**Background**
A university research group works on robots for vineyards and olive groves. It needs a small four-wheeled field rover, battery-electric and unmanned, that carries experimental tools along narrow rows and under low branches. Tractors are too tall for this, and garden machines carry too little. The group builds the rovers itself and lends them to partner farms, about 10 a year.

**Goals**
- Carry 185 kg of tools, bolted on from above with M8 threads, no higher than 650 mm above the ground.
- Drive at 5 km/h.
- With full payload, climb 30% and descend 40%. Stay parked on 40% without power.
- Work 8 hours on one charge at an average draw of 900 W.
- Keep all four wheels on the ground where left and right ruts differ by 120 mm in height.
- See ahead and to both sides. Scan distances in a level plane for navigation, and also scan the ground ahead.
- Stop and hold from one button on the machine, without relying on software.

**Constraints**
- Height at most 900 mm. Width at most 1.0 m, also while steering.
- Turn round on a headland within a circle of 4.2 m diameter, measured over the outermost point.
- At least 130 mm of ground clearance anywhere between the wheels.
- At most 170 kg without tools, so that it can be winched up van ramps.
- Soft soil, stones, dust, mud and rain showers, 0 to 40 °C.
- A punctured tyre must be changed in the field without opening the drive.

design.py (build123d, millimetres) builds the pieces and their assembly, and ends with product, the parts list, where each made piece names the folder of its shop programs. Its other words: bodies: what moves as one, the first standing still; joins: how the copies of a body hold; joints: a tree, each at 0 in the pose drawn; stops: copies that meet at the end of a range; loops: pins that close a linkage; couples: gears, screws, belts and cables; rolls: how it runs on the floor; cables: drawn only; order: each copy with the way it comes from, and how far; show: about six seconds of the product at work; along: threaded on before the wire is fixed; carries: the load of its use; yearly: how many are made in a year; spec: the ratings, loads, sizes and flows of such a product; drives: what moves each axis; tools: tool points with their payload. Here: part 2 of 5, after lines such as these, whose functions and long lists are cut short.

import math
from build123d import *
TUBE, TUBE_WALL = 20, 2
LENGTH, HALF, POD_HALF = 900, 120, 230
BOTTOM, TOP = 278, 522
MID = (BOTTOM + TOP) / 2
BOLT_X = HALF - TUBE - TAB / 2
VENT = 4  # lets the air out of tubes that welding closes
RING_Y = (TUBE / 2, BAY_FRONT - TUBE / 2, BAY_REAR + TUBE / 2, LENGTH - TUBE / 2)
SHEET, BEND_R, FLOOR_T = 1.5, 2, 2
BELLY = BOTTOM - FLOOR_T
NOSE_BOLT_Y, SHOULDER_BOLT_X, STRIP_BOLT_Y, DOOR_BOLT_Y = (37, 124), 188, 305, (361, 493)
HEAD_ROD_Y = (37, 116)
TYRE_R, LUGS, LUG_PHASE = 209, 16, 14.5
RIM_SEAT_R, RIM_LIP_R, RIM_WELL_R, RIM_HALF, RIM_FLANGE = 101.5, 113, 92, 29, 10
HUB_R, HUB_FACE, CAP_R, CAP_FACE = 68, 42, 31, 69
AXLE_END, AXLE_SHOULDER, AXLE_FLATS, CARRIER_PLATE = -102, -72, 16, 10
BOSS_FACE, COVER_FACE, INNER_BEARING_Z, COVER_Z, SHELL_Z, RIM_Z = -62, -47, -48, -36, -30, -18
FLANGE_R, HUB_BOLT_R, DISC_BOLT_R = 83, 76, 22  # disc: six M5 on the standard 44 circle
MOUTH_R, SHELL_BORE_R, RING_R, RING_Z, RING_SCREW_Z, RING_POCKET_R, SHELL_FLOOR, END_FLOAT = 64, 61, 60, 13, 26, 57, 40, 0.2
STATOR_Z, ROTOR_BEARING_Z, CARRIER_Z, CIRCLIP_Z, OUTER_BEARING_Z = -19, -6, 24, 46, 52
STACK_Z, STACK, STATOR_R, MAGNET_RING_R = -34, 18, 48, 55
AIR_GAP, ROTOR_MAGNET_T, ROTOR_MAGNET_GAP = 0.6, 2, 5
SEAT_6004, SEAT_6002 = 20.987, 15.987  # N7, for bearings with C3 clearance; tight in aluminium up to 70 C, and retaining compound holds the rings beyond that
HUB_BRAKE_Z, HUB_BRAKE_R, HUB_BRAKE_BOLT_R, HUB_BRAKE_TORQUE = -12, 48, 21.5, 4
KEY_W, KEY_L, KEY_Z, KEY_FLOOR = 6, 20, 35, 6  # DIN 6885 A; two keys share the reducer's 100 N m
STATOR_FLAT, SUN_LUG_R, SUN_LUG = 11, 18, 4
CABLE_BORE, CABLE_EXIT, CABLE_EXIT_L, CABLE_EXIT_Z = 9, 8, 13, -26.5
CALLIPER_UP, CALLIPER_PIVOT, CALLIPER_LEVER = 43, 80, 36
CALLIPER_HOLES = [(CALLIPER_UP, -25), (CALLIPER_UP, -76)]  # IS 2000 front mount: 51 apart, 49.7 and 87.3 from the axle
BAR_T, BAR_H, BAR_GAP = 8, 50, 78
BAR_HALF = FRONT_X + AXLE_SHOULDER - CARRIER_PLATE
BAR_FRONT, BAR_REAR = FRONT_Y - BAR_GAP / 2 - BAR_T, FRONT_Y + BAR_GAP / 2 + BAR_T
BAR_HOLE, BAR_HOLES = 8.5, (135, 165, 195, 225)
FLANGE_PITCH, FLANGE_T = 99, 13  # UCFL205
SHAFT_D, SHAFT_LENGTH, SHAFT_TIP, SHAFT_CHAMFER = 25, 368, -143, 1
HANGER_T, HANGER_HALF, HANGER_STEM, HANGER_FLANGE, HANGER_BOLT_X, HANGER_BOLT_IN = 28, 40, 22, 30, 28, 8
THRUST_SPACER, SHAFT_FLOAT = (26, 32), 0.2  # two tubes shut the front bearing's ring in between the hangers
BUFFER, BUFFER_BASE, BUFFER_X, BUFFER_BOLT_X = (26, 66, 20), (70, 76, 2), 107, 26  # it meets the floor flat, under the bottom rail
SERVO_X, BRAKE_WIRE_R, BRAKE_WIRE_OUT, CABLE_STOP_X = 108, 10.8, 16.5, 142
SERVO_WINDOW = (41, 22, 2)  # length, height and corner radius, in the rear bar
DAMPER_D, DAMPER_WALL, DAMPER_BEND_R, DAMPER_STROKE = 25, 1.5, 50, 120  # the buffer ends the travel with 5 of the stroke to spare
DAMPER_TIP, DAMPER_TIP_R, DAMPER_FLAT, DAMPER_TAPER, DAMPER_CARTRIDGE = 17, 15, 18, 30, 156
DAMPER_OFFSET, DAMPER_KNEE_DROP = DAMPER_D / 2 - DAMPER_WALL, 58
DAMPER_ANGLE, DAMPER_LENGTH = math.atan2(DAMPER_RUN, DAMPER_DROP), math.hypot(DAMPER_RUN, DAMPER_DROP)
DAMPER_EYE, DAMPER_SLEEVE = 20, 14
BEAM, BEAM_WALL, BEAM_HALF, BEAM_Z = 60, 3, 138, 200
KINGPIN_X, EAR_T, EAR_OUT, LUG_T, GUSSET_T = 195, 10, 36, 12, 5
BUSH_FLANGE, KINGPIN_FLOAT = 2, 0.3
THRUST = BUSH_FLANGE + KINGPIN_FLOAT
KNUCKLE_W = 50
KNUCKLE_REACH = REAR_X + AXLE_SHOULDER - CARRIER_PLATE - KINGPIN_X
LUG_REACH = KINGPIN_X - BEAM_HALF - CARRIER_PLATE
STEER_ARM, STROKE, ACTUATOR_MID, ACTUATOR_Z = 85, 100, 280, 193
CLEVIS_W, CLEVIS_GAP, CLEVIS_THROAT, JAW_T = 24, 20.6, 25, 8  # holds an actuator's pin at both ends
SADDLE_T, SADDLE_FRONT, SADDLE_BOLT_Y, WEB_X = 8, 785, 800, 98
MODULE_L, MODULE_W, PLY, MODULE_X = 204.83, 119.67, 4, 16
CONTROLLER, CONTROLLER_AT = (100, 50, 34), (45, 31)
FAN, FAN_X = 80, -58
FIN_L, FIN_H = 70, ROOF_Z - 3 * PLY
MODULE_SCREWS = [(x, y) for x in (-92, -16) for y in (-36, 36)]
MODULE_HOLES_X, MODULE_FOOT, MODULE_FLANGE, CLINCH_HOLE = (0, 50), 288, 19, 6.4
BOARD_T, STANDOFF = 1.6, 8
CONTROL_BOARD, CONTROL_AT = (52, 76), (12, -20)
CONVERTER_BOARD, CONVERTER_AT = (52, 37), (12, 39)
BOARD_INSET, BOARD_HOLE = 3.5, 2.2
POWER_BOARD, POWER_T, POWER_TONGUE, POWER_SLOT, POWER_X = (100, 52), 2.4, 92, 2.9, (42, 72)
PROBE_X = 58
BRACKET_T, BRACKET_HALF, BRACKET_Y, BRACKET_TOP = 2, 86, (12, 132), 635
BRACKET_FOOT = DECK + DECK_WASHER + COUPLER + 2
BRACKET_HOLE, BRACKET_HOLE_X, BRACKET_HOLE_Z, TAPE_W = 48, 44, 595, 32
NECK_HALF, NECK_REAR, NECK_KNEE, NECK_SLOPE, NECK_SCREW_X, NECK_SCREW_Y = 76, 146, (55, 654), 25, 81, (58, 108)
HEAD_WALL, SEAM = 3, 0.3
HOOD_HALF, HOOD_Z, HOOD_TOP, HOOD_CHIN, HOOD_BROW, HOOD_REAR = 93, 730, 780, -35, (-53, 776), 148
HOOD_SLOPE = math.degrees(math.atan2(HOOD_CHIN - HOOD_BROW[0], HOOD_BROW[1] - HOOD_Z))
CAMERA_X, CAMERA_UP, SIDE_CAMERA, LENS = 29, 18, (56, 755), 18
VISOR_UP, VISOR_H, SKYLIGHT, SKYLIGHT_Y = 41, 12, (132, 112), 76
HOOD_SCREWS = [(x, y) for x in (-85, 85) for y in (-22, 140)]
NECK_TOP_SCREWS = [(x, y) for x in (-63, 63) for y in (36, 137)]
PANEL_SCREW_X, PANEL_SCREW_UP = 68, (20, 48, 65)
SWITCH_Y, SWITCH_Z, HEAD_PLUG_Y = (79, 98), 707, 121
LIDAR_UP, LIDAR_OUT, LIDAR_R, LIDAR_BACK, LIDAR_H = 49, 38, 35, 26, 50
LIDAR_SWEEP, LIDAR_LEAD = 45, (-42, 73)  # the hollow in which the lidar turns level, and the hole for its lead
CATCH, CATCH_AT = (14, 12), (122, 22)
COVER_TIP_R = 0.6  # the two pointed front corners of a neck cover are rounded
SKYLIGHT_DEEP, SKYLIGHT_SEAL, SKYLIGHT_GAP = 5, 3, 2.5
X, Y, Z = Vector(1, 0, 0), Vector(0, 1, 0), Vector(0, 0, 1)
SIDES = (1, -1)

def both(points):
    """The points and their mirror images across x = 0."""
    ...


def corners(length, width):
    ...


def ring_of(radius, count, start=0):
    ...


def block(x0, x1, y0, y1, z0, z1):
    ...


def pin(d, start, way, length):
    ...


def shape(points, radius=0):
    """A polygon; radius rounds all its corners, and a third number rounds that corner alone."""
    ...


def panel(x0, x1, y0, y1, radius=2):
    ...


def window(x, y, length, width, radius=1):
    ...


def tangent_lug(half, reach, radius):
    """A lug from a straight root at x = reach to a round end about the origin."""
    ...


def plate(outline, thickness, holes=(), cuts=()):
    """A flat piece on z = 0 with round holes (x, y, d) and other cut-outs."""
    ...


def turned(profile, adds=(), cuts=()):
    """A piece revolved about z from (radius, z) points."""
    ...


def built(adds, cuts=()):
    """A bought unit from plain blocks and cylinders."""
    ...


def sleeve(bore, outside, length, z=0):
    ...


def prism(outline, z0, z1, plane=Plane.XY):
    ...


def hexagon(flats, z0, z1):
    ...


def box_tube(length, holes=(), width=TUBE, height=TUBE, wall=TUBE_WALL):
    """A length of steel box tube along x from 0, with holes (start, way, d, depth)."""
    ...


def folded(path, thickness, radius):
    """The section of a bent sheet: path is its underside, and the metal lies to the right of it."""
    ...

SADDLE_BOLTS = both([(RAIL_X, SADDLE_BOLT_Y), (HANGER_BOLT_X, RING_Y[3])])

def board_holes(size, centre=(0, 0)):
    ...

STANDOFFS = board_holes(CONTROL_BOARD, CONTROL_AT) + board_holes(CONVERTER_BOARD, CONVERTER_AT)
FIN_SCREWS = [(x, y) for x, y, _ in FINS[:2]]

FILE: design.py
MODULE_OUTLINE = (0, 0, MODULE_L, MODULE_W, 4)


def power_slots():
    return [panel(x, x + POWER_SLOT, -POWER_TONGUE / 2 - 0.2, POWER_TONGUE / 2 + 0.2, 0) for x in POWER_X]


def make_base_ply():
    return plate(window(*MODULE_OUTLINE), PLY, [(x, y, 2.1) for x, y in MODULE_SCREWS])


def make_seat_ply():
    seats = [window(CONTROLLER_AT[0], s * CONTROLLER_AT[1], CONTROLLER[0] + 0.4, CONTROLLER[1] + 0.4) for s in SIDES]
    return plate(window(*MODULE_OUTLINE), PLY, [(x, y, 2.1) for x, y in MODULE_SCREWS], seats)


def make_roof_ply():
    probes = [window(PROBE_X, s * 45, 5.4, 16.4, 0) for s in SIDES]
    return plate(window(*MODULE_OUTLINE), PLY, [(FAN_X, 0, FAN - 4)] + [(x, y, 3.2) for x, y in FIN_SCREWS], power_slots() + probes)


def make_socket_ply():
    probes = [window(PROBE_X, s * 45, 5.4, 16.4, 0) for s in SIDES]
    return plate(window(*MODULE_OUTLINE), PLY, [(x, y, 3.2) for x, y in FIN_SCREWS] + [(x, y, 1.6) for x, y in STANDOFFS], power_slots() + probes + [window(FAN_X, 0, FAN + 0.4, FAN + 0.4, 3)])


def make_air_fin():
    with BuildPart() as p:
        with BuildSketch():
            SlotOverall(FIN_L, 4)
            Circle(4.5)
        extrude(amount=FIN_H)
        add(pin(2.3, (0, 0, FIN_H), -Z, 11), mode=Mode.SUBTRACT)
    return p.part


def make_motor_controller():
    length, width, high = CONTROLLER
    return built([prism(window(0, 0, length, width, 2), 0, high)], [block(-length / 2, length / 2, s * width / 2 - 2, s * width / 2 + 2, z, z + 2.5) for s in SIDES for z in range(7, 29, 5)])


def make_fan():
    blades = [Rot(0, 0, k * 360 / 7) * Pos(24, 0, 14) * Rot(35, 0, 0) * block(-11, 11, -11, 11, -0.6, 0.6) for k in range(7)]
    frame = prism(window(0, 0, FAN, FAN, 4), 0, 25).cut(pin(FAN - 4, (0, 0, 0), Z, 25), *[pin(4.3, (*p, 0), Z, 25) for p in corners(71.5, 71.5)])
    return built([frame, block(-39, 39, -2, 2, 0, 3), block(-2, 2, -39, 39, 0, 3), pin(32, (0, 0, 0), Z, 23), *blades])


def make_probe():
    return built([block(-2.6, 2.6, -8, 8, 0, PLY)])


def make_board_standoff():
    return built([hexagon(3.5, 0, STANDOFF), pin(2, (0, 0, 0), -Z, PLY - 0.5)], [pin(2, (0, 0, STANDOFF), -Z, 5)])


def make_controller_board():
    return plate(window(0, 0, *CONTROL_BOARD), BOARD_T, [(x, y, BOARD_HOLE) for x, y in board_holes(CONTROL_BOARD)])


def make_converter_board():
    return plate(window(0, 0, *CONVERTER_BOARD), BOARD_T, [(x, y, BOARD_HOLE) for x, y in board_holes(CONVERTER_BOARD)])


POWER_OUTLINE = [(s * x, y) for s in SIDES for x, y in [(POWER_TONGUE / 2, -2 * PLY), (POWER_TONGUE / 2, 0), (POWER_BOARD[0] / 2, 0), (POWER_BOARD[0] / 2, POWER_BOARD[1])][::s]]


def make_power_board():
    """It stands on its tongue, which is glued into the slots of the two upper plates."""
    return plate(shape(POWER_OUTLINE), POWER_T)


MODULE_HEAD, MODULE_HALF = TOP - TUBE - FLOOR_T - MID, 48
MODULE_PATH = [(MODULE_FOOT - MID, 0), (MODULE_HEAD, 0), (MODULE_HEAD, -MODULE_FLANGE)]
MODULE_FIXINGS = [(MODULE_HEAD, MODULE_X - x, -TUBE / 2) for x in MODULE_HOLES_X]


def make_module_plate():
    """Its foot stands in two shoes, and its flange swings in under the top cross rail, where two upright screws hold it."""
    with BuildPart() as p:
        with BuildSketch(Plane.XZ):
            add(folded(MODULE_PATH[::-1], FLOOR_T, BEND_R))
        extrude(amount=MODULE_HALF, both=True)
        add([pin(3.2, (*s, 0), Z, FLOOR_T) for s in MODULE_SCREWS] + [pin(CLINCH_HOLE, s, X, FLOOR_T) for s in MODULE_FIXINGS], mode=Mode.SUBTRACT)
        add([prism(cut, 0, FLOOR_T) for cut in (window(-54, 0, 56, 60, 8), window(40, 0, 86, 60, 8))], mode=Mode.SUBTRACT)
    return p.part


# ---------------------------------------------------------------- wheel

CARCASS = [(116, 33), (125, 48), (140, 62), (158, 68), (175, 64), (187, 50), (193, 28), (195, 0)]
CAVITY = [(116, 20), (130, 41), (144, 55), (158, 61), (171, 58), (181, 46), (186, 26), (188, 0)]
# A lug from its nose to its tail: foot (radius, z), crest (radius, z), degrees round the tyre, width of the crest
LUG = [((191, -12), (208.5, -11), 2, 20), ((191, 7), (TYRE_R, 7), 0, 24), ((189, 28), (206, 30), 6.5, 22), ((184, 48), (198, 54), 13.5, 22), ((173, 61), (185, 67), 19, 24), ((158, 64), (160, 69.5), 23, 22)]


def lug(side):
    def section(foot, crest, angle, width):
        points = [(foot[0], -width / 2 - 4, side * foot[1]), (foot[0], width / 2 + 4, side * foot[1]), (crest[0], width / 2, side * crest[1]), (crest[0], -width / 2, side * crest[1])]
        return Rot(0, 0, angle) * Wire.make_polygon(points)
    return Solid.make_loft([section(*row) for row in LUG], ruled=True)


def make_tyre():
    def across(half):
        return half + [(r, -z) for r, z in half[-2::-1]]
    lip = RIM_HALF - 4
    with BuildPart() as p:
        with BuildSketch(Plane.XZ):
            with BuildLine():
                Spline(*across(CARCASS))
                Spline(*across(CAVITY))
                for s in SIDES:
                    Polyline((CARCASS[0][0], s * CARCASS[0][1]), (RIM_LIP_R + 0.3, s * lip), (RIM_SEAT_R, s * lip), (RIM_SEAT_R, s * 13), (CAVITY[0][0], s * CAVITY[0][1]))
            make_face()
        revolve(axis=Axis.Z)
        lugs = {s: lug(s) for s in SIDES}
        add([Rot(0, 0, LUG_PHASE + (k + (s < 0) / 2) * 360 / LUGS) * lugs[s] for s in SIDES for k in range(LUGS)])
    return p.part


HUB_BOLTS, HUB_COVER_BOLTS, DISC_BOLTS = ring_of(HUB_BOLT_R, 6), ring_of(HUB_BOLT_R, 6, 30), ring_of(DISC_BOLT_R, 6)


def make_rim():
    lip, seat = RIM_HALF - 4, RIM_SEAT_R - 3.5
    flange = [(RIM_SEAT_R - 6, 10), (RIM_SEAT_R, 12), (RIM_SEAT_R, lip), (RIM_LIP_R, lip), (RIM_LIP_R, RIM_HALF), (RIM_SEAT_R + 5, RIM_HALF), (seat, lip + 1), (seat, 15), (RIM_WELL_R, 12)]
    valve = pin(8, (*ring_of(RIM_WELL_R + 1, 1, 30)[0], -12), -Z, 30)  # the inner tube's valve
    return turned([(r, -z) for r, z in flange[::-1]] + flange, [valve])


def make_wheel_centre():
    """The ribbed spider in the rim; six screws hold it on the hub from outside, so a tyre is changed with the hub shut."""
    bore, seat = HUB_R + 0.1, RIM_Z + RIM_FLANGE
    profile = [(bore, RIM_Z), (FLANGE_R, RIM_Z), (FLANGE_R, -12), (RIM_WELL_R, -12), (RIM_WELL_R, 12), (RIM_WELL_R - 2, 12), (RIM_WELL_R - 2, seat), (bore + 2, seat), (bore + 2, HUB_FACE - 2), (bore, HUB_FACE - 2)]
    ribs = [Rot(0, 0, 15 + k * 30) * block(FLANGE_R + 1, RIM_WELL_R - 0.5, -7, 7, -24, -10) for k in range(12)]
    return turned(profile, ribs, [pin(6.6, (*p, RIM_Z), Z, RIM_FLANGE) for p in HUB_BOLTS])


SHELL_OUTSIDE = [(CAP_R - 2, CAP_FACE), (CAP_R, CAP_FACE - 2), (CAP_R, 53), (CAP_R + 2, 52), (45, 50.5), (46, 49), (HUB_R - 8, 47), (HUB_R - 1, HUB_FACE + 2), (HUB_R, HUB_FACE), (HUB_R, RIM_Z), (FLANGE_R, RIM_Z), (FLANGE_R, SHELL_Z)]
SPIGOT_R, SPIGOT_END, O_RING_R, O_RING_Z, O_RING_W = MOUTH_R - 0.03, SHELL_Z + 8, MOUTH_R - 1.6, SHELL_Z + 4.2, 2.8
SHELL_INSIDE = [(MOUTH_R + 1, SHELL_Z), (MOUTH_R, SHELL_Z + 2), (MOUTH_R, SPIGOT_END + 1), (SHELL_BORE_R, SPIGOT_END + 2), (SHELL_BORE_R, RING_Z - 2), (RING_R, RING_Z), (RING_R, SHELL_FLOOR), (22, SHELL_FLOOR),
                (22, OUTER_BEARING_Z - 1.5), (16.5, OUTER_BEARING_Z - 1.5), (SEAT_6002, OUTER_BEARING_Z - 1), (SEAT_6002, OUTER_BEARING_Z + 9), (13, OUTER_BEARING_Z + 9), (13, OUTER_BEARING_Z + 11)]
FLANGE_THREADS = [(p, 6) for p in HUB_BOLTS] + [(p, 5) for p in HUB_COVER_BOLTS]


def make_hub_shell():
    """The bright stepped face and the drum behind it; seats for the ring gear and the 6002 bearing. Its flange is tapped for the wheel and for the cover."""
    holes = [pin(d, (*p, SHELL_Z), Z, RIM_Z - SHELL_Z) for p, d in FLANGE_THREADS] + [pin(6, (0, 0, RING_SCREW_Z), Y * s, HUB_R) for s in SIDES]
    return turned([(0, CAP_FACE)] + SHELL_OUTSIDE + SHELL_INSIDE + [(0, SHELL_INSIDE[-1][1])], cuts=holes)


COVER_ROOM_R, COVER_BOSS_R, COVER_FLOOR = MOUTH_R - 4, 26, COVER_FACE + 4
COVER_BACK = [(28, BOSS_FACE), (29, BOSS_FACE + 1), (29, COVER_FACE - 3), (32, COVER_FACE), (MOUTH_R - 2, COVER_FACE), (MOUTH_R, COVER_FACE + 2), (MOUTH_R, COVER_Z), (FLANGE_R, COVER_Z)]
COVER_SEATS = [(SEAT_6004 + 0.5, COVER_Z), (SEAT_6004, COVER_Z - 0.5), (SEAT_6004, INNER_BEARING_Z), (17.5, INNER_BEARING_Z), (17.5, BOSS_FACE)]
SPIGOT = [(SPIGOT_R - 0.6, SPIGOT_END), (SPIGOT_R, SPIGOT_END - 1.5), (SPIGOT_R, SHELL_Z), (FLANGE_R, SHELL_Z)]
DISC_THREAD, DISC_DRILL = 9.5, 11


def make_hub_cover():
    """A dome over the motor, with seats for the 6004 bearing and the lip seal, the O-ring's groove and the brake disc's face."""
    groove = [(SPIGOT_R, O_RING_Z - O_RING_W / 2), (O_RING_R, O_RING_Z - O_RING_W / 2), (O_RING_R, O_RING_Z + O_RING_W / 2), (SPIGOT_R, O_RING_Z + O_RING_W / 2)]
    room = [(COVER_ROOM_R, SPIGOT_END), (COVER_ROOM_R, COVER_FLOOR), (COVER_BOSS_R, COVER_FLOOR), (COVER_BOSS_R, COVER_Z)]
    holes = [pin(5.5, (*p, COVER_Z), Z, SHELL_Z - COVER_Z) for p in HUB_COVER_BOLTS] + [pin(d, (*p, BOSS_FACE), Z, deep) for p in DISC_BOLTS for d, deep in ((5, DISC_THREAD), (4.2, DISC_DRILL))]
    return turned(COVER_BACK + SPIGOT[:1:-1] + groove + SPIGOT[1::-1] + room + COVER_SEATS, cuts=holes)


AXLE_TIP, COLLAR_R, CARRIER_SEAT_R, CIRCLIP_R, CIRCLIP_T = OUTER_BEARING_Z + 9, 13.5, 9.49, 9, 1.3
AXLE_D, AXLE_PITCH, AXLE_THREAD, AXLE_FLATS_END = 20, 1.5, 24, AXLE_SHOULDER + 2
AXLE_R, TIP_R, TIP_SHOULDER = AXLE_D / 2 - 0.01, 7.49, OUTER_BEARING_Z - END_FLOAT  # the inner rings stand still under the load, and slide on
AXLE_INBOARD = [(AXLE_R - 1.2, AXLE_END), (AXLE_R, AXLE_END + 1.2), (AXLE_R, COVER_Z), (COLLAR_R, COVER_Z)]
AXLE_OUTBOARD = [(TIP_R - 0.8, AXLE_TIP), (TIP_R, AXLE_TIP - 1), (TIP_R, TIP_SHOULDER), (9.2, TIP_SHOULDER), (CARRIER_SEAT_R, TIP_SHOULDER - 0.3), (CARRIER_SEAT_R, CARRIER_Z), (9.7, CARRIER_Z), (AXLE_R - 0.01, CARRIER_Z - 0.3),
                 (AXLE_R - 0.01, ROTOR_BEARING_Z), (11.6, ROTOR_BEARING_Z), (12.015, ROTOR_BEARING_Z - 0.5), (12.015, STATOR_Z), (COLLAR_R, STATOR_Z)]


def make_hub_axle():
    """Hollow for the cable; two flats and an M20x1.5 thread hold it, a flat holds the stator and two keys hold the planet carrier."""
    circlip = [(CARRIER_SEAT_R, CIRCLIP_Z), (CIRCLIP_R, CIRCLIP_Z), (CIRCLIP_R, CIRCLIP_Z + CIRCLIP_T), (CARRIER_SEAT_R, CIRCLIP_Z + CIRCLIP_T)]
    outboard = AXLE_OUTBOARD[::-1]
    profile = [(CABLE_BORE / 2, AXLE_END)] + AXLE_INBOARD + outboard[:8] + circlip + outboard[8:] + [(0, AXLE_TIP), (0, STATOR_Z), (CABLE_BORE / 2, STATOR_Z)]
    flats = [block(-11, 11, s * (AXLE_FLATS / 2 + 2) - 2, s * (AXLE_FLATS / 2 + 2) + 2, AXLE_END, AXLE_FLATS_END) for s in SIDES]
    with BuildSketch() as seat:
        with Locations((0, KEY_Z)):
            SlotOverall(KEY_L, KEY_W, rotation=90)
    with BuildSketch() as exit_slot:
        with Locations((0, CABLE_EXIT_Z)):
            SlotOverall(CABLE_EXIT_L, CABLE_EXIT, rotation=90)
    flats.append(block(STATOR_FLAT, 13, -7, 7, STATOR_Z + 0.5, ROTOR_BEARING_Z))
    return turned(profile, cuts=flats + [prism(seat.sketch, s * KEY_FLOOR, s * 11, Plane.YZ) for s in SIDES] + [prism(exit_slot.sketch, 0, COLLAR_R + 1, Plane.YZ)])


SLEEVE_OUTSIDE = [(COLLAR_R - 0.2, INNER_BEARING_Z), (14, INNER_BEARING_Z - 2.5), (14, AXLE_SHOULDER + 5), (16, AXLE_SHOULDER + 5), (16, AXLE_SHOULDER)]


def make_axle_sleeve():
    """The seal's track; the axle nut clamps it and the main bearing's inner ring between the collar and the carrier plate."""
    return turned([(AXLE_D / 2, INNER_BEARING_Z)] + SLEEVE_OUTSIDE + [(AXLE_D / 2, AXLE_SHOULDER)])


def make_key():
    with BuildPart() as p:
        with BuildSketch(Plane.YZ):
            SlotOverall(KEY_L - 0.1, KEY_W - 0.02, rotation=90)
        extrude(amount=KEY_W)
    return p.part


def make_circlip():
    return built([pin(21.8, (-0.5, 0, 0), Z, CIRCLIP_T - 0.1)], [pin(18, (0, 0, 0), Z, 2), block(0, 13, -1.5, 1.5, 0, 2)])


def make_lip_seal():
    return turned([(17.5, 0), (17.5, 5), (16.5, 5), (16.5, 1.5), (15.5, 1.5), (15.2, 4.5), (14, 3.8), (14.4, 0)])


def make_o_ring():
    with BuildPart() as p:
        Torus(MOUTH_R - 0.5, 1)
    return p.part


HUB_BRAKE_BOLTS, STATOR_NOSE = ring_of(HUB_BRAKE_BOLT_R, 3, 60), ROTOR_BEARING_Z - 2


def make_stator():
    """Its hollow takes the cable from the axle, and the leads go on through a window in its web."""
    teeth = [Rot(0, 0, k * 30) * block(30, 46, -4, 4, STACK_Z, STACK_Z + STACK) for k in range(12)]
    shoes = sleeve(90, 2 * STATOR_R, STACK, STACK_Z).cut(*[Rot(0, 0, 15 + k * 30) * block(40, 50, -1.5, 1.5, STACK_Z, STACK_Z + STACK) for k in range(12)])
    web = STACK_Z + STACK
    spider = [(12, STATOR_Z), (17, STATOR_Z), (17, web), (26, web), (26, STACK_Z), (32, STACK_Z), (32, HUB_BRAKE_Z), (17, HUB_BRAKE_Z), (17, STATOR_NOSE), (12, STATOR_NOSE)]
    posts = [pin(3.6, (*p, STACK_Z), -Z, 5) for p in ring_of(30, 2, 90)]
    flat = block(STATOR_FLAT + 0.05, 13, -5, 5, STATOR_Z + 1, STATOR_NOSE)
    return turned(spider, teeth + list(shoes.solids()) + posts + [flat], [block(18, 33, -6, 6, web, HUB_BRAKE_Z)] + [pin(4.5, (*p, web), Z, HUB_BRAKE_Z - web) for p in HUB_BRAKE_BOLTS])


def make_winding():
    coils = [Rot(0, 0, k * 30) * block(33, 44, -8, 8, STACK_Z - 4, STACK_Z + STACK + 4).cut(block(30, 46, -4, 4, STACK_Z, STACK_Z + STACK)) for k in range(12)]
    return built([sleeve(68, 74, 2, STACK_Z - 3.5), *coils])


def make_hall_board():
    with BuildPart() as p:
        with BuildSketch(Plane.XY.offset(STACK_Z - 5 - BOARD_T)):
            Circle(44)
            Circle(28.5, mode=Mode.SUBTRACT)
            with Locations((36, 0)):
                Rectangle(60, 100, mode=Mode.SUBTRACT)
        extrude(amount=BOARD_T)
    return p.part


def make_magnet_ring():
    """Fourteen sintered NdFeB magnets in a steel ring, which carries their flux."""
    bore, half = STATOR_R + AIR_GAP, ROTOR_MAGNET_GAP / 2
    gaps = [Rot(0, 0, k * 360 / 14) * block(46, bore + ROTOR_MAGNET_T, -half, half, STACK_Z, STACK_Z + STACK) for k in range(14)]
    return built([sleeve(2 * bore, 2 * MAGNET_RING_R - 0.1, STACK, STACK_Z)], gaps)


BELL_R, BELL_RIM, BELL_FLOOR, BELL_BACK, BELL_NOSE, BELL_ROOM_R, BELL_HUB_R, BELL_FLAT, SUN_SEAT_R = 58, STACK_Z - 1, 5, 8, 12, 53.5, 27, 24.5, 17
BELL_HOLES, BELL_HOLE = ring_of(40, 3), 14
BELL_OUTSIDE = [(BELL_HUB_R, BELL_NOSE), (BELL_HUB_R, BELL_BACK), (BELL_R - 1, BELL_BACK), (BELL_R, BELL_BACK - 1)]
BELL_MOUTH = [(MAGNET_RING_R + 0.5, BELL_RIM), (MAGNET_RING_R, BELL_RIM + 0.5), (MAGNET_RING_R, STACK_Z + STACK), (BELL_ROOM_R, STACK_Z + STACK)]
BELL_SEATS = [(SEAT_6004 + 0.5, ROTOR_BEARING_Z), (SEAT_6004, ROTOR_BEARING_Z + 0.5), (SEAT_6004, ROTOR_BEARING_Z + 12), (SUN_SEAT_R, ROTOR_BEARING_Z + 12), (SUN_SEAT_R, BELL_NOSE)]


def drive_lugs(width, z0, z1):
    return [Rot(0, 0, turn) * solid for turn in (0, 180) for solid in (block(15, SUN_LUG_R, -width / 2, width / 2, z0, z1), pin(width, (SUN_LUG_R, 0, z0), Z, z1 - z0))]


def make_rotor_bell():
    """Carries the magnet ring, runs on a 6004 bearing and takes the sun's shank and its two drive lugs; two flats on its hub turn the brake's lining."""
    pocket = [(BELL_ROOM_R, BELL_FLOOR), (BELL_HUB_R, BELL_FLOOR), (BELL_HUB_R, ROTOR_BEARING_Z)]
    holes = [pin(BELL_HOLE, (*p, BELL_FLOOR), Z, BELL_BACK - BELL_FLOOR) for p in BELL_HOLES]
    flats = [block(-15, 15, s * (BELL_FLAT + 2) - 2, s * (BELL_FLAT + 2) + 2, ROTOR_BEARING_Z, BELL_FLOOR) for s in SIDES]
    return turned(BELL_OUTSIDE + [(BELL_R, BELL_RIM)] + BELL_MOUTH + pocket + BELL_SEATS, cuts=holes + flats + drive_lugs(SUN_LUG, BELL_FLOOR, BELL_NOSE))


LINING_R, LINING_Z, LINING_T, HUB_BRAKE_FLANGE = 43, -1, 2, 5


def make_hub_brake():
    """Coil, springs, armature and pressure plate: the springs clamp the lining unless the coil has current."""
    bore, seat, back, top = BELL_HUB_R + 1.5, HUB_BRAKE_Z + HUB_BRAKE_FLANGE, HUB_BRAKE_Z + 1, BELL_FLOOR - 2
    slot = [(bore, LINING_Z - 0.05), (LINING_R + 1, LINING_Z - 0.05), (LINING_R + 1, LINING_Z + LINING_T + 0.05), (bore, LINING_Z + LINING_T + 0.05)]
    profile = [(17.03, HUB_BRAKE_Z), (17.03, seat), (bore, seat)] + slot + [(bore, top), (HUB_BRAKE_R, top), (HUB_BRAKE_R, back), (32, back), (32, HUB_BRAKE_Z)]
    return turned(profile, cuts=[pin(4, (*p, HUB_BRAKE_Z), Z, HUB_BRAKE_FLANGE) for p in HUB_BRAKE_BOLTS])


def make_hub_brake_lining():
    bore = Face(Wire.make_circle(BELL_HUB_R + 0.1)) & window(0, 0, 2 * LINING_R, 2 * BELL_FLAT + 0.1, 0)
    return plate(Face(Wire.make_circle(LINING_R)), LINING_T, cuts=[bore])


SUN_R, PLANET_R, GEAR_RING_R = 13.5, 19.9, 54


def make_sun():
    return turned([(10.5, 6.5), (SUN_SEAT_R - 0.02, 6.5), (SUN_SEAT_R - 0.02, BELL_NOSE + 0.5), (SUN_R, BELL_NOSE + 0.5), (SUN_R, 22.5), (10.5, 22.5)],
                  drive_lugs(SUN_LUG - 0.1, 7, BELL_NOSE))


def make_planet_carrier():
    orbit = (SUN_R + GEAR_RING_R) / 2
    planets = [pin(2 * PLANET_R, (*p, z), Z, wide) for z, wide, start in ((15.5, 7, 0), (26, 9, 60)) for p in ring_of(orbit, 3, start)]
    pins = [pin(10, (*p, z), Z, 11) for z, start in ((14.8, 0), (28.5, 60)) for p in ring_of(orbit, 3, start)]
    hub = [(9.5, CARRIER_Z), (11, CARRIER_Z), (11, 23), (44, 23), (44, 25.3), (14.5, 25.3), (14.5, 35.5), (48, 35.5), (48, 39), (18, 39), (18, CIRCLIP_Z), (9.5, CIRCLIP_Z)]
    return turned(hub, planets + pins, [block(-KEY_FLOOR - KEY_W - 0.3, KEY_FLOOR + KEY_W + 0.3, -KEY_W / 2, KEY_W / 2, 22, CIRCLIP_Z)])


def make_gear_ring():
    """A sliding fit in the shell, which is turned until the two countersunk pockets lie under its set screws; these carry the torque."""
    pockets = [pin(6.1, (0, s * RING_POCKET_R, RING_SCREW_Z), Y * s, 4) for s in SIDES] + [Solid.make_cone(3.05, 4.05, 1, Plane((0, s * (RING_R - 0.9), RING_SCREW_Z), z_dir=Y * s)) for s in SIDES]
    r = RING_R - 0.08
    return turned([(SUN_R + 1, RING_Z), (r, RING_Z), (r, SHELL_FLOOR - 0.8), (r - 0.8, SHELL_FLOOR), (GEAR_RING_R, SHELL_FLOOR), (GEAR_RING_R, RING_Z + 1.2), (SUN_R + 1, RING_Z + 1.2)], cuts=pockets)


def make_brake_disc():
    with BuildSketch() as opening:
        with Locations(Location((46, 0), 30)):
            SlotOverall(30, 26)
    return plate(Sketch() + Face(Wire.make_circle(80)), 2, [(0, 0, 34)] + [(*p, 5.3) for p in DISC_BOLTS] + [(*p, 5) for p in ring_of(72, 18)], [Rot(0, 0, 30 + 60 * k) * opening.sketch for k in range(6)])


def make_calliper():
    (up, near), (_, far) = CALLIPER_HOLES
    ears = [prism(shape([(up - 8, near + 8, 6), (up - 8, far - 8, 6), (up + 8, far - 8, 6), (80, -30), (80, near + 8)]), AXLE_SHOULDER, BOSS_FACE - 3.5)]
    cuts = [block(60, 82, -40, 40, BOSS_FACE - 2.5, BOSS_FACE + 0.5), pin(10.1, (CALLIPER_PIVOT, 0, -86), Z, 10)] + [pin(6, (*p, AXLE_SHOULDER), Z, 7) for p in CALLIPER_HOLES]
    sheath_arm = [block(58, 64, 27, 33, -92, -85), block(56, 63, 31, CALLIPER_LEVER + 5, -92, -84)]
    return built([prism(shape([(62, -33), (88, -33, 6), (98, -14, 6), (98, 14, 6), (88, 33, 6), (62, 33)]), -86, -50), *ears, *sheath_arm], cuts + [pin(3.6, (55, CALLIPER_LEVER, -88), X, 10)])


def make_calliper_lever():
    arm = prism(shape([(CALLIPER_PIVOT - 7, 0), (CALLIPER_PIVOT + 7, 0), (CALLIPER_PIVOT + 4, CALLIPER_LEVER + 3, 3), (CALLIPER_PIVOT - 4, CALLIPER_LEVER + 3, 3)]), -90, -86.2)
    return built([pin(22, (CALLIPER_PIVOT, 0, -90), Z, 3.8), pin(10, (CALLIPER_PIVOT, 0, -90), Z, 13.8), arm])


SERVO_HOLES = [(x - 10, y) for x, y in corners(48, 10)]


def make_brake_servo():
    return built([block(-30, 10, -10, 10, -27, 10), block(-37, 17, -9.5, 9.5, 0, 2.5), pin(13, (0, 0, 10), Z, 2)], [pin(6.1, (0, 0, 12), -Z, 5)] + [pin(3.6, (*p, 0), Z, 2.5) for p in SERVO_HOLES])


def make_brake_drum():
    return turned([(0, 7.2), (3, 7.2), (3, 13), (11.5, 13), (11.5, 14.5), (10, 14.5), (10, 18.5), (11.5, 18.5), (11.5, 20), (0, 20)])


def make_cable_stop():
    """Welded to the rear bar; the brake cable's sheath bears on the adjuster that is screwed into it."""
    return plate(shape([(BRAKE_WIRE_OUT, -10), (BRAKE_WIRE_OUT, 10), (-10, 10, 6), (-10, -10, 6)]), BAR_T, [(0, 0, 6)])


def make_cable_adjuster():
    return turned([(1.7, -2), (3, -2), (3, 16), (4.5, 16), (4.5, 25), (1.7, 25)])

# ---------------------------------------------------------------- rocking axle

def axle_hole():
    return Face(Wire.make_circle(10.15)) & window(0, 0, 30, AXLE_FLATS + 0.3, 0)


BAR_PIVOT_HOLES = [(0, 0, THRUST_SPACER[1] + 2)] + both([(FLANGE_PITCH / 2, 0, 13)])


def make_front_bar():
    return plate(window(0, 0, 2 * BAR_HALF, BAR_H, 0), BAR_T, BAR_PIVOT_HOLES + both([(x, 0, BAR_HOLE) for x in BAR_HOLES]))


def make_rear_bar():
    holes = BAR_PIVOT_HOLES + both([(BAR_HOLES[-1], 0, BAR_HOLE)] + [(SERVO_X + x, y, 3) for x, y in SERVO_HOLES])
    return plate(window(0, 0, 2 * BAR_HALF, BAR_H, 0), BAR_T, holes, [window(s * (SERVO_X - 10), 0, *SERVO_WINDOW) for s in SIDES])


def make_wheel_plate():
    """Closes the beam and carries a wheel's axle and its calliper; its x is up."""
    half, low, ((up, near), (_, far)) = BAR_GAP / 2 + BAR_T, BAR_H / 2, CALLIPER_HOLES
    outline = shape([(-low, -half), (low, -half), (up - 9, far - 10, 8), (up + 10, far - 10, 8), (up + 10, near + 10, 8), (low, 20), (low, half), (-low, half)])
    return plate(outline, CARRIER_PLATE, [(*p, 6.6) for p in CALLIPER_HOLES], [axle_hole()])


BAR_SPACER, PIN_SPACER = (13, 18), (9, 15)
# The pin draws both spacers and the eye's sleeve tight between the bars
PIN_SPACERS = (NOSE_BOLT_Y[1] - DAMPER_EYE / 2 - BAR_FRONT - BAR_T, BAR_REAR - BAR_T - NOSE_BOLT_Y[1] - DAMPER_EYE / 2)
BEARING_RING = (1.7, 35.8)
THRUST_Y = [(RING_Y[0] - HANGER_BOLT_IN + HANGER_T, BAR_FRONT - BEARING_RING[1] - SHAFT_FLOAT), (BAR_FRONT - BEARING_RING[0], RING_Y[1] + HANGER_BOLT_IN - HANGER_T - SHAFT_FLOAT)]


def make_front_thrust_spacer():
    return sleeve(*THRUST_SPACER, THRUST_Y[0][1] - THRUST_Y[0][0])


def make_rear_thrust_spacer():
    return sleeve(*THRUST_SPACER, THRUST_Y[1][1] - THRUST_Y[1][0])


def make_bar_spacer():
    return sleeve(*BAR_SPACER, BAR_GAP)


def make_short_spacer():
    return sleeve(*PIN_SPACER, PIN_SPACERS[0])


def make_long_spacer():
    return sleeve(*PIN_SPACER, PIN_SPACERS[1])


def make_pivot_shaft():
    r = SHAFT_D / 2
    return turned([(0, 0), (r - SHAFT_CHAMFER, 0), (r, SHAFT_CHAMFER), (r, SHAFT_LENGTH - SHAFT_CHAMFER), (r - SHAFT_CHAMFER, SHAFT_LENGTH), (0, SHAFT_LENGTH)])


HANGER_TOP, HANGER_BORE, HANGER_THREAD, HANGER_DRILL = BELLY - TYRE_R, SHAFT_D + 0.05, 21, 24
HANGER_OUTLINE = [(s * x, y, r) for s in SIDES for x, y, r in [(HANGER_STEM, -HANGER_STEM, 3), (HANGER_STEM, HANGER_TOP - HANGER_FLANGE, 7), (HANGER_HALF, HANGER_TOP - HANGER_FLANGE, 2), (HANGER_HALF, HANGER_TOP, 1)][::s]]


def make_shaft_hanger():
    with BuildPart() as p:
        add(plate(shape(HANGER_OUTLINE), HANGER_T, [(0, 0, HANGER_BORE)]))
        add([pin(d, (s * HANGER_BOLT_X, HANGER_TOP, HANGER_BOLT_IN), -Y, deep) for s in SIDES for d, deep in ((8, HANGER_THREAD), (6.8, HANGER_DRILL))], mode=Mode.SUBTRACT)
        add(pin(8, (0, 0, HANGER_T / 2), -Y, HANGER_STEM), mode=Mode.SUBTRACT)
    return p.part


def make_flange_bearing():
    tip = FLANGE_PITCH / 2
    diamond = shape([(tip + 5.5, 14.5), (12, 31.8), (-12, 31.8), (-tip - 5.5, 14.5), (-tip - 5.5, -14.5), (-12, -31.8), (12, -31.8), (tip + 5.5, -14.5)])
    adds = [prism(diamond, 0, FLANGE_T), pin(68, (0, 0, 0), Z, 27)] + [pin(31, (s * tip, 0, 0), Z, FLANGE_T) for s in SIDES]
    return built(adds, [pin(34.2, (0, 0, 0), Z, 27), pin(48, (0, 0, 0), Z, 8.5), pin(48, (0, 0, 23.5), Z, 4)] + [pin(16, (s * tip, 0, 0), Z, FLANGE_T) for s in SIDES])


BEARING_GRUB_Z, BEARING_GRUBS = 31, [Vector(*p) for p in ring_of(1, 3, -30)[::2]]


def make_flange_bearing_ring():
    return built([sleeve(SHAFT_D + 0.03, 34, BEARING_RING[1] - BEARING_RING[0], BEARING_RING[0])], [pin(6, (0, 0, BEARING_GRUB_Z), way, 18) for way in BEARING_GRUBS])


BUFFER_BOLTS = [(s * BUFFER_BOLT_X, 0) for s in SIDES]


def make_buffer_seat():
    """Welded between the bars, slanted by the angle at which the axle stops."""
    return plate(window(0, 0, BUFFER_BASE[0], BAR_GAP, 0), BAR_T, [(*p, 6) for p in BUFFER_BOLTS])


def make_buffer():
    """A rubber boss bonded to a plate; it takes 4.8 kN when squeezed by a fifth."""
    with BuildPart() as p:
        add(prism(window(0, 0, *BUFFER[:2], 10), 0, BUFFER_BASE[2] + BUFFER[2]))
        fillet(p.edges().group_by(Axis.Z)[-1], 2)
        add(plate(window(0, 0, *BUFFER_BASE[:2], 20), BUFFER_BASE[2], [(*s, 6.6) for s in BUFFER_BOLTS]))
    return p.part


DAMPER_WAY = Vector(math.sin(DAMPER_ANGLE), 0, -math.cos(DAMPER_ANGLE))
DAMPER_KNEE, DAMPER_SETBACK = Vector(DAMPER_OFFSET, 0, -DAMPER_KNEE_DROP), DAMPER_BEND_R * math.tan(DAMPER_ANGLE / 2)
DAMPER_BORE, DAMPER_FLAT_W, DAMPER_HOLE = DAMPER_D - 2 * DAMPER_WALL, math.pi * (DAMPER_D - DAMPER_WALL) / 2 + DAMPER_WALL, 14


def along_damper(distance):
    """The point of its axis so far below the bend."""
    return DAMPER_KNEE + DAMPER_WAY * (DAMPER_SETBACK + distance)


def make_damper_tube():
    """A plain tube, pressed flat about the bolt that holds it and bent toward the axle; the cartridge lies in its straight part."""
    flat, tube, wide = Plane((0, 0, -DAMPER_FLAT)), Plane((DAMPER_OFFSET, 0, -DAMPER_FLAT - DAMPER_TAPER)), DAMPER_FLAT_W / 2 + 0.2
    with BuildPart() as p:
        with BuildSketch(flat):
            SlotOverall(DAMPER_FLAT_W, 2 * DAMPER_WALL, rotation=90)
        extrude(amount=DAMPER_FLAT + DAMPER_TIP + 1)
        add(prism(shape([(-wide, -DAMPER_FLAT), (wide, -DAMPER_FLAT), (wide, DAMPER_TIP, DAMPER_TIP_R), (-wide, DAMPER_TIP, DAMPER_TIP_R)]), -3, 3, Plane.YZ), mode=Mode.INTERSECT)
        for wall, mode in ((0, Mode.ADD), (DAMPER_WALL, Mode.SUBTRACT)):
            with BuildSketch(flat):
                SlotOverall(DAMPER_FLAT_W - 2 * wall, max(2 * (DAMPER_WALL - wall), 0.1), rotation=90)
            with BuildSketch(tube):
                Circle(DAMPER_D / 2 - wall)
            loft(mode=mode)
        with BuildLine() as axis:
            FilletPolyline(tube.origin, DAMPER_KNEE, along_damper(DAMPER_CARTRIDGE), radius=DAMPER_BEND_R)
        with BuildSketch(tube):
            Circle(DAMPER_D / 2)
            Circle(DAMPER_BORE / 2, mode=Mode.SUBTRACT)
        sweep(path=axis.line)
        add(pin(DAMPER_HOLE, (-3, 0, 0), X, 6), mode=Mode.SUBTRACT)
    return p.part


def make_damper_cartridge():
    return built([pin(DAMPER_BORE - 0.1, along_damper(0), DAMPER_WAY, DAMPER_CARTRIDGE)], [pin(10.1, along_damper(3), DAMPER_WAY, DAMPER_CARTRIDGE)])


def make_damper_rod():
    wide, start = DAMPER_EYE - 0.6, DAMPER_STROKE / 2 + 3
    eye = DAMPER_KNEE + DAMPER_WAY * DAMPER_LENGTH - Y * wide / 2
    return built([pin(10, along_damper(start), DAMPER_WAY, DAMPER_LENGTH - DAMPER_SETBACK - start - 8), pin(22, eye, Y, wide)], [pin(DAMPER_SLEEVE + 0.08, eye, Y, wide)])


def make_damper_bush():
    neck = DAMPER_HOLE / 2
    return turned([(4.1, -5), (10, -5), (10, -DAMPER_WALL), (neck, -DAMPER_WALL), (neck, DAMPER_WALL), (10, DAMPER_WALL), (10, 5), (4.1, 5)])


# ---------------------------------------------------------------- steered axle

BEAM_VENT = [((BEAM_HALF, 0, -BEAM / 2), Z, VENT, 6)]
LUG_OUT = EAR_OUT + THRUST + LUG_T
BEAM_TOP = BEAM_Z + BEAM / 2


def make_rear_beam():
    return box_tube(2 * BEAM_HALF, BEAM_VENT, BEAM, BEAM, BEAM_WALL)


def make_beam_end():
    return plate(window(0, 0, 2 * LUG_OUT, BEAM, 0), CARRIER_PLATE)


def make_kingpin_lug():
    return plate(tangent_lug(BEAM / 2, LUG_REACH, 19), LUG_T, [(0, 0, 16)])


def make_beam_gusset():
    high = TYRE_R + LUG_OUT - BEAM_TOP
    return plate(shape([(0, 0), (0, high), (-12, high, 10), (-24, 4, 8), (-34, 4), (-34, 0)]), GUSSET_T)


def make_actuator_anchor():
    return plate(shape([(STEER_ARM - BEAM / 2, -12), (STEER_ARM - BEAM / 2, 12), (-12, 12, 10), (-12, -12, 10)]), EAR_T, [(0, 0, 6)])


def make_clevis_post():
    return plate(window(0, 0, CLEVIS_W, CLEVIS_GAP, 0), EAR_T)


def make_clevis_jaw():
    half, root = CLEVIS_W / 2, CLEVIS_THROAT + EAR_T
    return plate(shape([(root, -half), (root, half), (-half, half, 10), (-half, -half, 10)]), JAW_T, [(0, 0, 8)])


def make_saddle():
    return plate(panel(-HALF - 2, HALF + 2, SADDLE_FRONT, LENGTH + 2, 6), SADDLE_T, [(x, y, 8) for x, y in SADDLE_BOLTS], [panel(-92, 92, SADDLE_FRONT + 22, LENGTH - 26, 10)])


def make_saddle_web():
    top = BELLY - SADDLE_T - BEAM_TOP
    return plate(shape([(-100, top), (-100, top - 8), (-26, 0), (26, 0), (26, 8), (-4, top)]), SADDLE_T)


def make_knuckle_plate():
    return plate(window(0, 0, 2 * EAR_OUT, KNUCKLE_W, 0), CARRIER_PLATE, cuts=[axle_hole()])


def make_knuckle_ear():
    return plate(tangent_lug(KNUCKLE_W / 2, KNUCKLE_REACH, 17), EAR_T, [(0, 0, 10)])


def make_steering_arm():
    outline = shape([(KNUCKLE_REACH, -KNUCKLE_W / 2), (KNUCKLE_REACH, KNUCKLE_W / 2), (-17, 17, 15), (-12, -STEER_ARM - 12, 10), (12, -STEER_ARM - 12, 10), (16, -KNUCKLE_W / 2, 8)])
    return plate(outline, EAR_T, [(0, 0, 10), (0, -STEER_ARM, 6)])


def make_kingpin_bush():
    return turned([(6, -BUSH_FLANGE), (11, -BUSH_FLANGE), (11, 0), (8.02, 0), (8.02, LUG_T), (6, LUG_T)])


def make_actuator_case():
    adds = [prism(window(35, -20, 42, 76, 8), -20, 20), prism(window(0, 0, 30, 30, 9), 56, 176, Plane.YZ), pin(28, (176, 0, 0), X, 4), pin(38, (56, -38, 0), X, 78), prism(window(3, 0, 26, 20, 9), -9.8, 9.8)]
    return built(adds, [pin(18.1, (40, 0, 0), X, 140), pin(8.05, (0, 0, -10), Z, 20)])


def make_actuator_rod():
    eye = pin(22, (ACTUATOR_MID, 0, -9.8), Z, 19.6)
    return built([pin(18, (95, 0, 0), X, ACTUATOR_MID - 95), eye], [pin(8.05, (ACTUATOR_MID, 0, -10), Z, 20)])


# ---------------------------------------------------------------- head: y from the nose, z from the top of the bracket

BRACKET_LEG = BRACKET_TOP - BRACKET_FOOT - BRACKET_T
BRACKET_PATH = [(BRACKET_Y[0], -BRACKET_LEG), (BRACKET_Y[0], 0), (BRACKET_Y[1], 0), (BRACKET_Y[1], -BRACKET_LEG)]
NECK_SCREWS = both([(NECK_SCREW_X, y) for y in NECK_SCREW_Y])
NECK_CABLE_HOLE, BRACKET_CABLE_HOLE = (0, 100, 24), (0, 100, 28)  # the lead touches the nylon only


def make_head_bracket():
    with BuildPart() as p:
        with BuildSketch(Plane.YZ):
            add(folded(BRACKET_PATH, BRACKET_T, BEND_R))
        extrude(amount=BRACKET_HALF, both=True)
        add([pin(BRACKET_HOLE, (s * BRACKET_HOLE_X, 0, BRACKET_HOLE_Z - BRACKET_TOP), Y, 150) for s in SIDES], mode=Mode.SUBTRACT)
        add([pin(d, (x, y, 0), -Z, BRACKET_T) for x, y, d in [(*p, 4.5) for p in NECK_SCREWS] + [BRACKET_CABLE_HOLE]], mode=Mode.SUBTRACT)
    return p.part


def make_bracket_foot():
    rods = both([(BOLT_X, y) for y in HEAD_ROD_Y])
    outline = panel(-BRACKET_HALF, BRACKET_HALF, *BRACKET_Y, 0) + [Pos(*p) * Face(Wire.make_circle(13)) for p in rods]
    return plate(outline, BRACKET_T, [(*p, 9) for p in rods] + both([(BRACKET_HOLE_X, 92, BRACKET_HOLE), (BRACKET_HOLE_X, 42, 30)]))


def make_bracket_tape():
    return built([block(-TAPE_W / 2, TAPE_W / 2, -1.2, 0, -BRACKET_LEG, -BRACKET_T - BEND_R)])


KNEE = (NECK_KNEE[0], NECK_KNEE[1] - BRACKET_TOP)
NECK_H, NECK_RIM = HOOD_Z - BRACKET_TOP, 8
SLOPE = math.radians(NECK_SLOPE)
# The neck's slanted face: x across, y up the slope, z out of it
FACE = Plane((0, *KNEE), x_dir=X, z_dir=(0, -math.cos(SLOPE), -math.sin(SLOPE)))


def behind_face(z, depth):
    """The point at that height which lies so deep behind the neck's slanted face."""
    return KNEE[0] - (z - KNEE[1]) * math.tan(SLOPE) + depth / math.cos(SLOPE), z


def cover_outline(gap):
    top = 51 - gap
    return shape([(*behind_face(top, HEAD_WALL), COVER_TIP_R), (139 - gap, top), (139 - gap, 37), (127 - gap, 6 + gap), (34 + 3 * gap, 6 + gap, COVER_TIP_R), behind_face(KNEE[1] - 3, HEAD_WALL)])


def switch_outline(gap):
    low, top = 56 + gap, NECK_H - NECK_RIM - gap
    return shape([behind_face(top, HEAD_WALL), (139 - gap, top), (139 - gap, low), behind_face(low, HEAD_WALL)])


YOKE_SCREWS = [(s * 35, LIDAR_UP) for s in SIDES]


def lidar_sweep(wall=0):
    return Solid.make_sphere(LIDAR_SWEEP + wall, Plane(origin=(0, 0, 0), x_dir=Z, z_dir=X))


def make_neck():
    outside = [(BRACKET_Y[0] + 2, 0), (BRACKET_Y[1] - 2, 0), (NECK_REAR, 37), (NECK_REAR, NECK_H), behind_face(NECK_H, 0), KNEE, (BRACKET_Y[0] + 2, HEAD_WALL)]
    inside = [(26, HEAD_WALL), (128, HEAD_WALL), (NECK_REAR - HEAD_WALL, 37.5), (NECK_REAR - HEAD_WALL, NECK_H - NECK_RIM), behind_face(NECK_H - NECK_RIM, HEAD_WALL), behind_face(KNEE[1] - 3, HEAD_WALL), (34, 6)]
    inner = NECK_HALF - HEAD_WALL
    with BuildPart() as p:
        add(prism(shape(outside), -NECK_HALF, NECK_HALF, Plane.YZ))
        add(block(-BRACKET_HALF, BRACKET_HALF, BRACKET_Y[0] + 2, BRACKET_Y[1] - 2, 0, HEAD_WALL))
        add(prism(shape(inside), -inner, inner, Plane.YZ), mode=Mode.SUBTRACT)
        add([prism(window(*s, 10, 14, 3), -9, -1, FACE) for s in YOKE_SCREWS])
        add(FACE.location * Pos(0, LIDAR_UP, LIDAR_OUT) * (lidar_sweep(HEAD_WALL) & block(-50, 50, -50, 50, -60, -LIDAR_OUT - 1)))
        add(FACE.location * Pos(0, LIDAR_UP, LIDAR_OUT) * lidar_sweep(), mode=Mode.SUBTRACT)
        add(prism(cover_outline(0), -NECK_HALF, NECK_HALF, Plane.YZ) - block(-inner, inner, 0, 150, 0, 100), mode=Mode.SUBTRACT)
        add(prism(switch_outline(0), inner, NECK_HALF, Plane.YZ), mode=Mode.SUBTRACT)
        add(prism(panel(-52, 52, 48, 128, 6), NECK_H - NECK_RIM, NECK_H), mode=Mode.SUBTRACT)
        screws = [(PANEL_SCREW_X, up) for up in PANEL_SCREW_UP] + [(-PANEL_SCREW_X, PANEL_SCREW_UP[0])]
        holes = [FACE * pin(2.5, (*s, 0), -Z, HEAD_WALL + 0.01) for s in screws] + [FACE * pin(2.3, (*s, 0), -Z, 9) for s in YOKE_SCREWS] + [FACE * pin(12, (*LIDAR_LEAD, 0), -Z, 4)]
        holes += [pin(2.3, (x, y, NECK_H), -Z, NECK_RIM) for x, y in NECK_TOP_SCREWS] + [pin(d, (x, y, 0), Z, HEAD_WALL) for x, y, d in [(*s, 4.5) for s in NECK_SCREWS] + [NECK_CABLE_HOLE]]
        add(holes, mode=Mode.SUBTRACT)
    return p.part


def neck_panel(outline, ups, side=1, adds=(), cuts=()):
    """A flush panel with a lug for each screw that comes through the neck's slanted face."""
    inner = NECK_HALF - HEAD_WALL
    with BuildPart() as p:
        add(prism(outline, inner, NECK_HALF, Plane.YZ))
        add([FACE * block(PANEL_SCREW_X - 4, inner + 1, up - 3.5, up + 3.5, -HEAD_WALL - 8, -HEAD_WALL) for up in ups] + list(adds))
        add([FACE * pin(1.8, (PANEL_SCREW_X, up, -HEAD_WALL), -Z, 8) for up in ups] + list(cuts), mode=Mode.SUBTRACT)
        if side < 0:
            mirror(about=Plane.YZ, mode=Mode.REPLACE)
    return p.part


def neck_cover(side):
    """A raised catch near its rear edge gives a finger nail its grip."""
    catch = prism(window(*CATCH_AT, *CATCH, 1), NECK_HALF, NECK_HALF + 2, Plane.YZ)
    hollow = prism(window(CATCH_AT[0] + 2, CATCH_AT[1], CATCH[0] - 4, CATCH[1] - 4, 0), NECK_HALF - 1, NECK_HALF + 2, Plane.YZ)
    return neck_panel(cover_outline(SEAM), PANEL_SCREW_UP[:1], side, [catch], [hollow])


def make_left_neck_cover():
    return neck_cover(1)


def make_right_neck_cover():
    return neck_cover(-1)


def make_switch_panel():
    z = SWITCH_Z - BRACKET_TOP
    return neck_panel(switch_outline(SEAM), PANEL_SCREW_UP[1:], cuts=[pin(6.3, (70, y, z), X, 10) for y in SWITCH_Y] + [prism(window(HEAD_PLUG_Y, z, 20.2, 12.2, 0), 70, 80, Plane.YZ)])


def make_toggle_switch():
    return built([block(-6.5, 6.5, -4, 4, -13, -3), block(-5, 5, -0.4, 0.4, -18.1, -13), pin(6, (0, 0, -3), Z, 8), pin(3, (0, 0, 5), Z, 9.7)])


def make_head_plug():
    return built([block(-10, 10, -6, 6, -8, 0), prism(window(0, 0, 24, 17, 2), 0, 11)])


HOOD_H = HOOD_TOP - HOOD_Z
CHIN = math.radians(HOOD_SLOPE)
# The hood's slanted front, in the hood's own coordinates: z = 0 is its lower edge
BROW = Plane((0, HOOD_CHIN, 0), x_dir=X, z_dir=(0, -math.cos(CHIN), -math.sin(CHIN)))


def behind_brow(z, depth):
    return HOOD_CHIN - z * math.tan(CHIN) + depth / math.cos(CHIN), z


def make_hood():
    brow, inner, roof = HOOD_BROW[1] - HOOD_Z, HOOD_HALF - HEAD_WALL, HOOD_H - HEAD_WALL
    outside = [(HOOD_CHIN, 0), (HOOD_REAR, 0), (HOOD_REAR, HOOD_H), (HOOD_BROW[0] + 7, HOOD_H), (HOOD_BROW[0], brow)]
    inside = [behind_brow(0, HEAD_WALL), (HOOD_REAR - HEAD_WALL, 0), (HOOD_REAR - HEAD_WALL, roof), (HOOD_BROW[0] + 9, roof), behind_brow(brow - 2, HEAD_WALL)]
    with BuildPart() as p:
        add(prism(shape(outside), -HOOD_HALF, HOOD_HALF, Plane.YZ))
        add(prism(shape(inside), -inner, inner, Plane.YZ), mode=Mode.SUBTRACT)
        add(prism(window(0, SKYLIGHT_Y, SKYLIGHT[0] + 6, SKYLIGHT[1] + 6, 4), HOOD_H - 7, roof))
        add([prism(window(x + math.copysign(1, x), y + (y > 0), 10, 10, 2), HEAD_WALL, roof) for x, y in HOOD_SCREWS])
        add(prism(window(0, SKYLIGHT_Y, *SKYLIGHT, 2), HOOD_H - SKYLIGHT_DEEP, HOOD_H), mode=Mode.SUBTRACT)
        add(prism(window(0, SKYLIGHT_Y, SKYLIGHT[0] - 16, SKYLIGHT[1] - 16, 2), HOOD_H - 8, HOOD_H), mode=Mode.SUBTRACT)
        add(BROW * block(-HOOD_HALF, HOOD_HALF, VISOR_UP - VISOR_H / 2, VISOR_UP + VISOR_H / 2, -1.5, 1), mode=Mode.SUBTRACT)
        add(prism(shape([(HOOD_REAR, 44), (HOOD_REAR + 9, 36), (HOOD_REAR + 9, 19), (HOOD_REAR, 19)]), -29, 63, Plane.YZ))  # rain cowl, open below
        add(prism(shape([(HOOD_REAR, 41), (HOOD_REAR + 7, 35), (HOOD_REAR + 7, 19), (HOOD_REAR, 19)]), -27, 61, Plane.YZ), mode=Mode.SUBTRACT)
        add([block(x, x + 4, HOOD_REAR - HEAD_WALL, HOOD_REAR, 22, 38) for x in range(-24, 57, 10)], mode=Mode.SUBTRACT)  # vents behind the computer
        holes = [BROW * pin(LENS + 0.3, (s * CAMERA_X, CAMERA_UP, 1), -Z, 5) for s in SIDES] + [pin(LENS + 0.3, (-HOOD_HALF, SIDE_CAMERA[0], SIDE_CAMERA[1] - HOOD_Z), X, 2 * HOOD_HALF)]
        add(holes + [pin(2.3, (x, y, HEAD_WALL), Z, 10) for x, y in HOOD_SCREWS], mode=Mode.SUBTRACT)
    return p.part
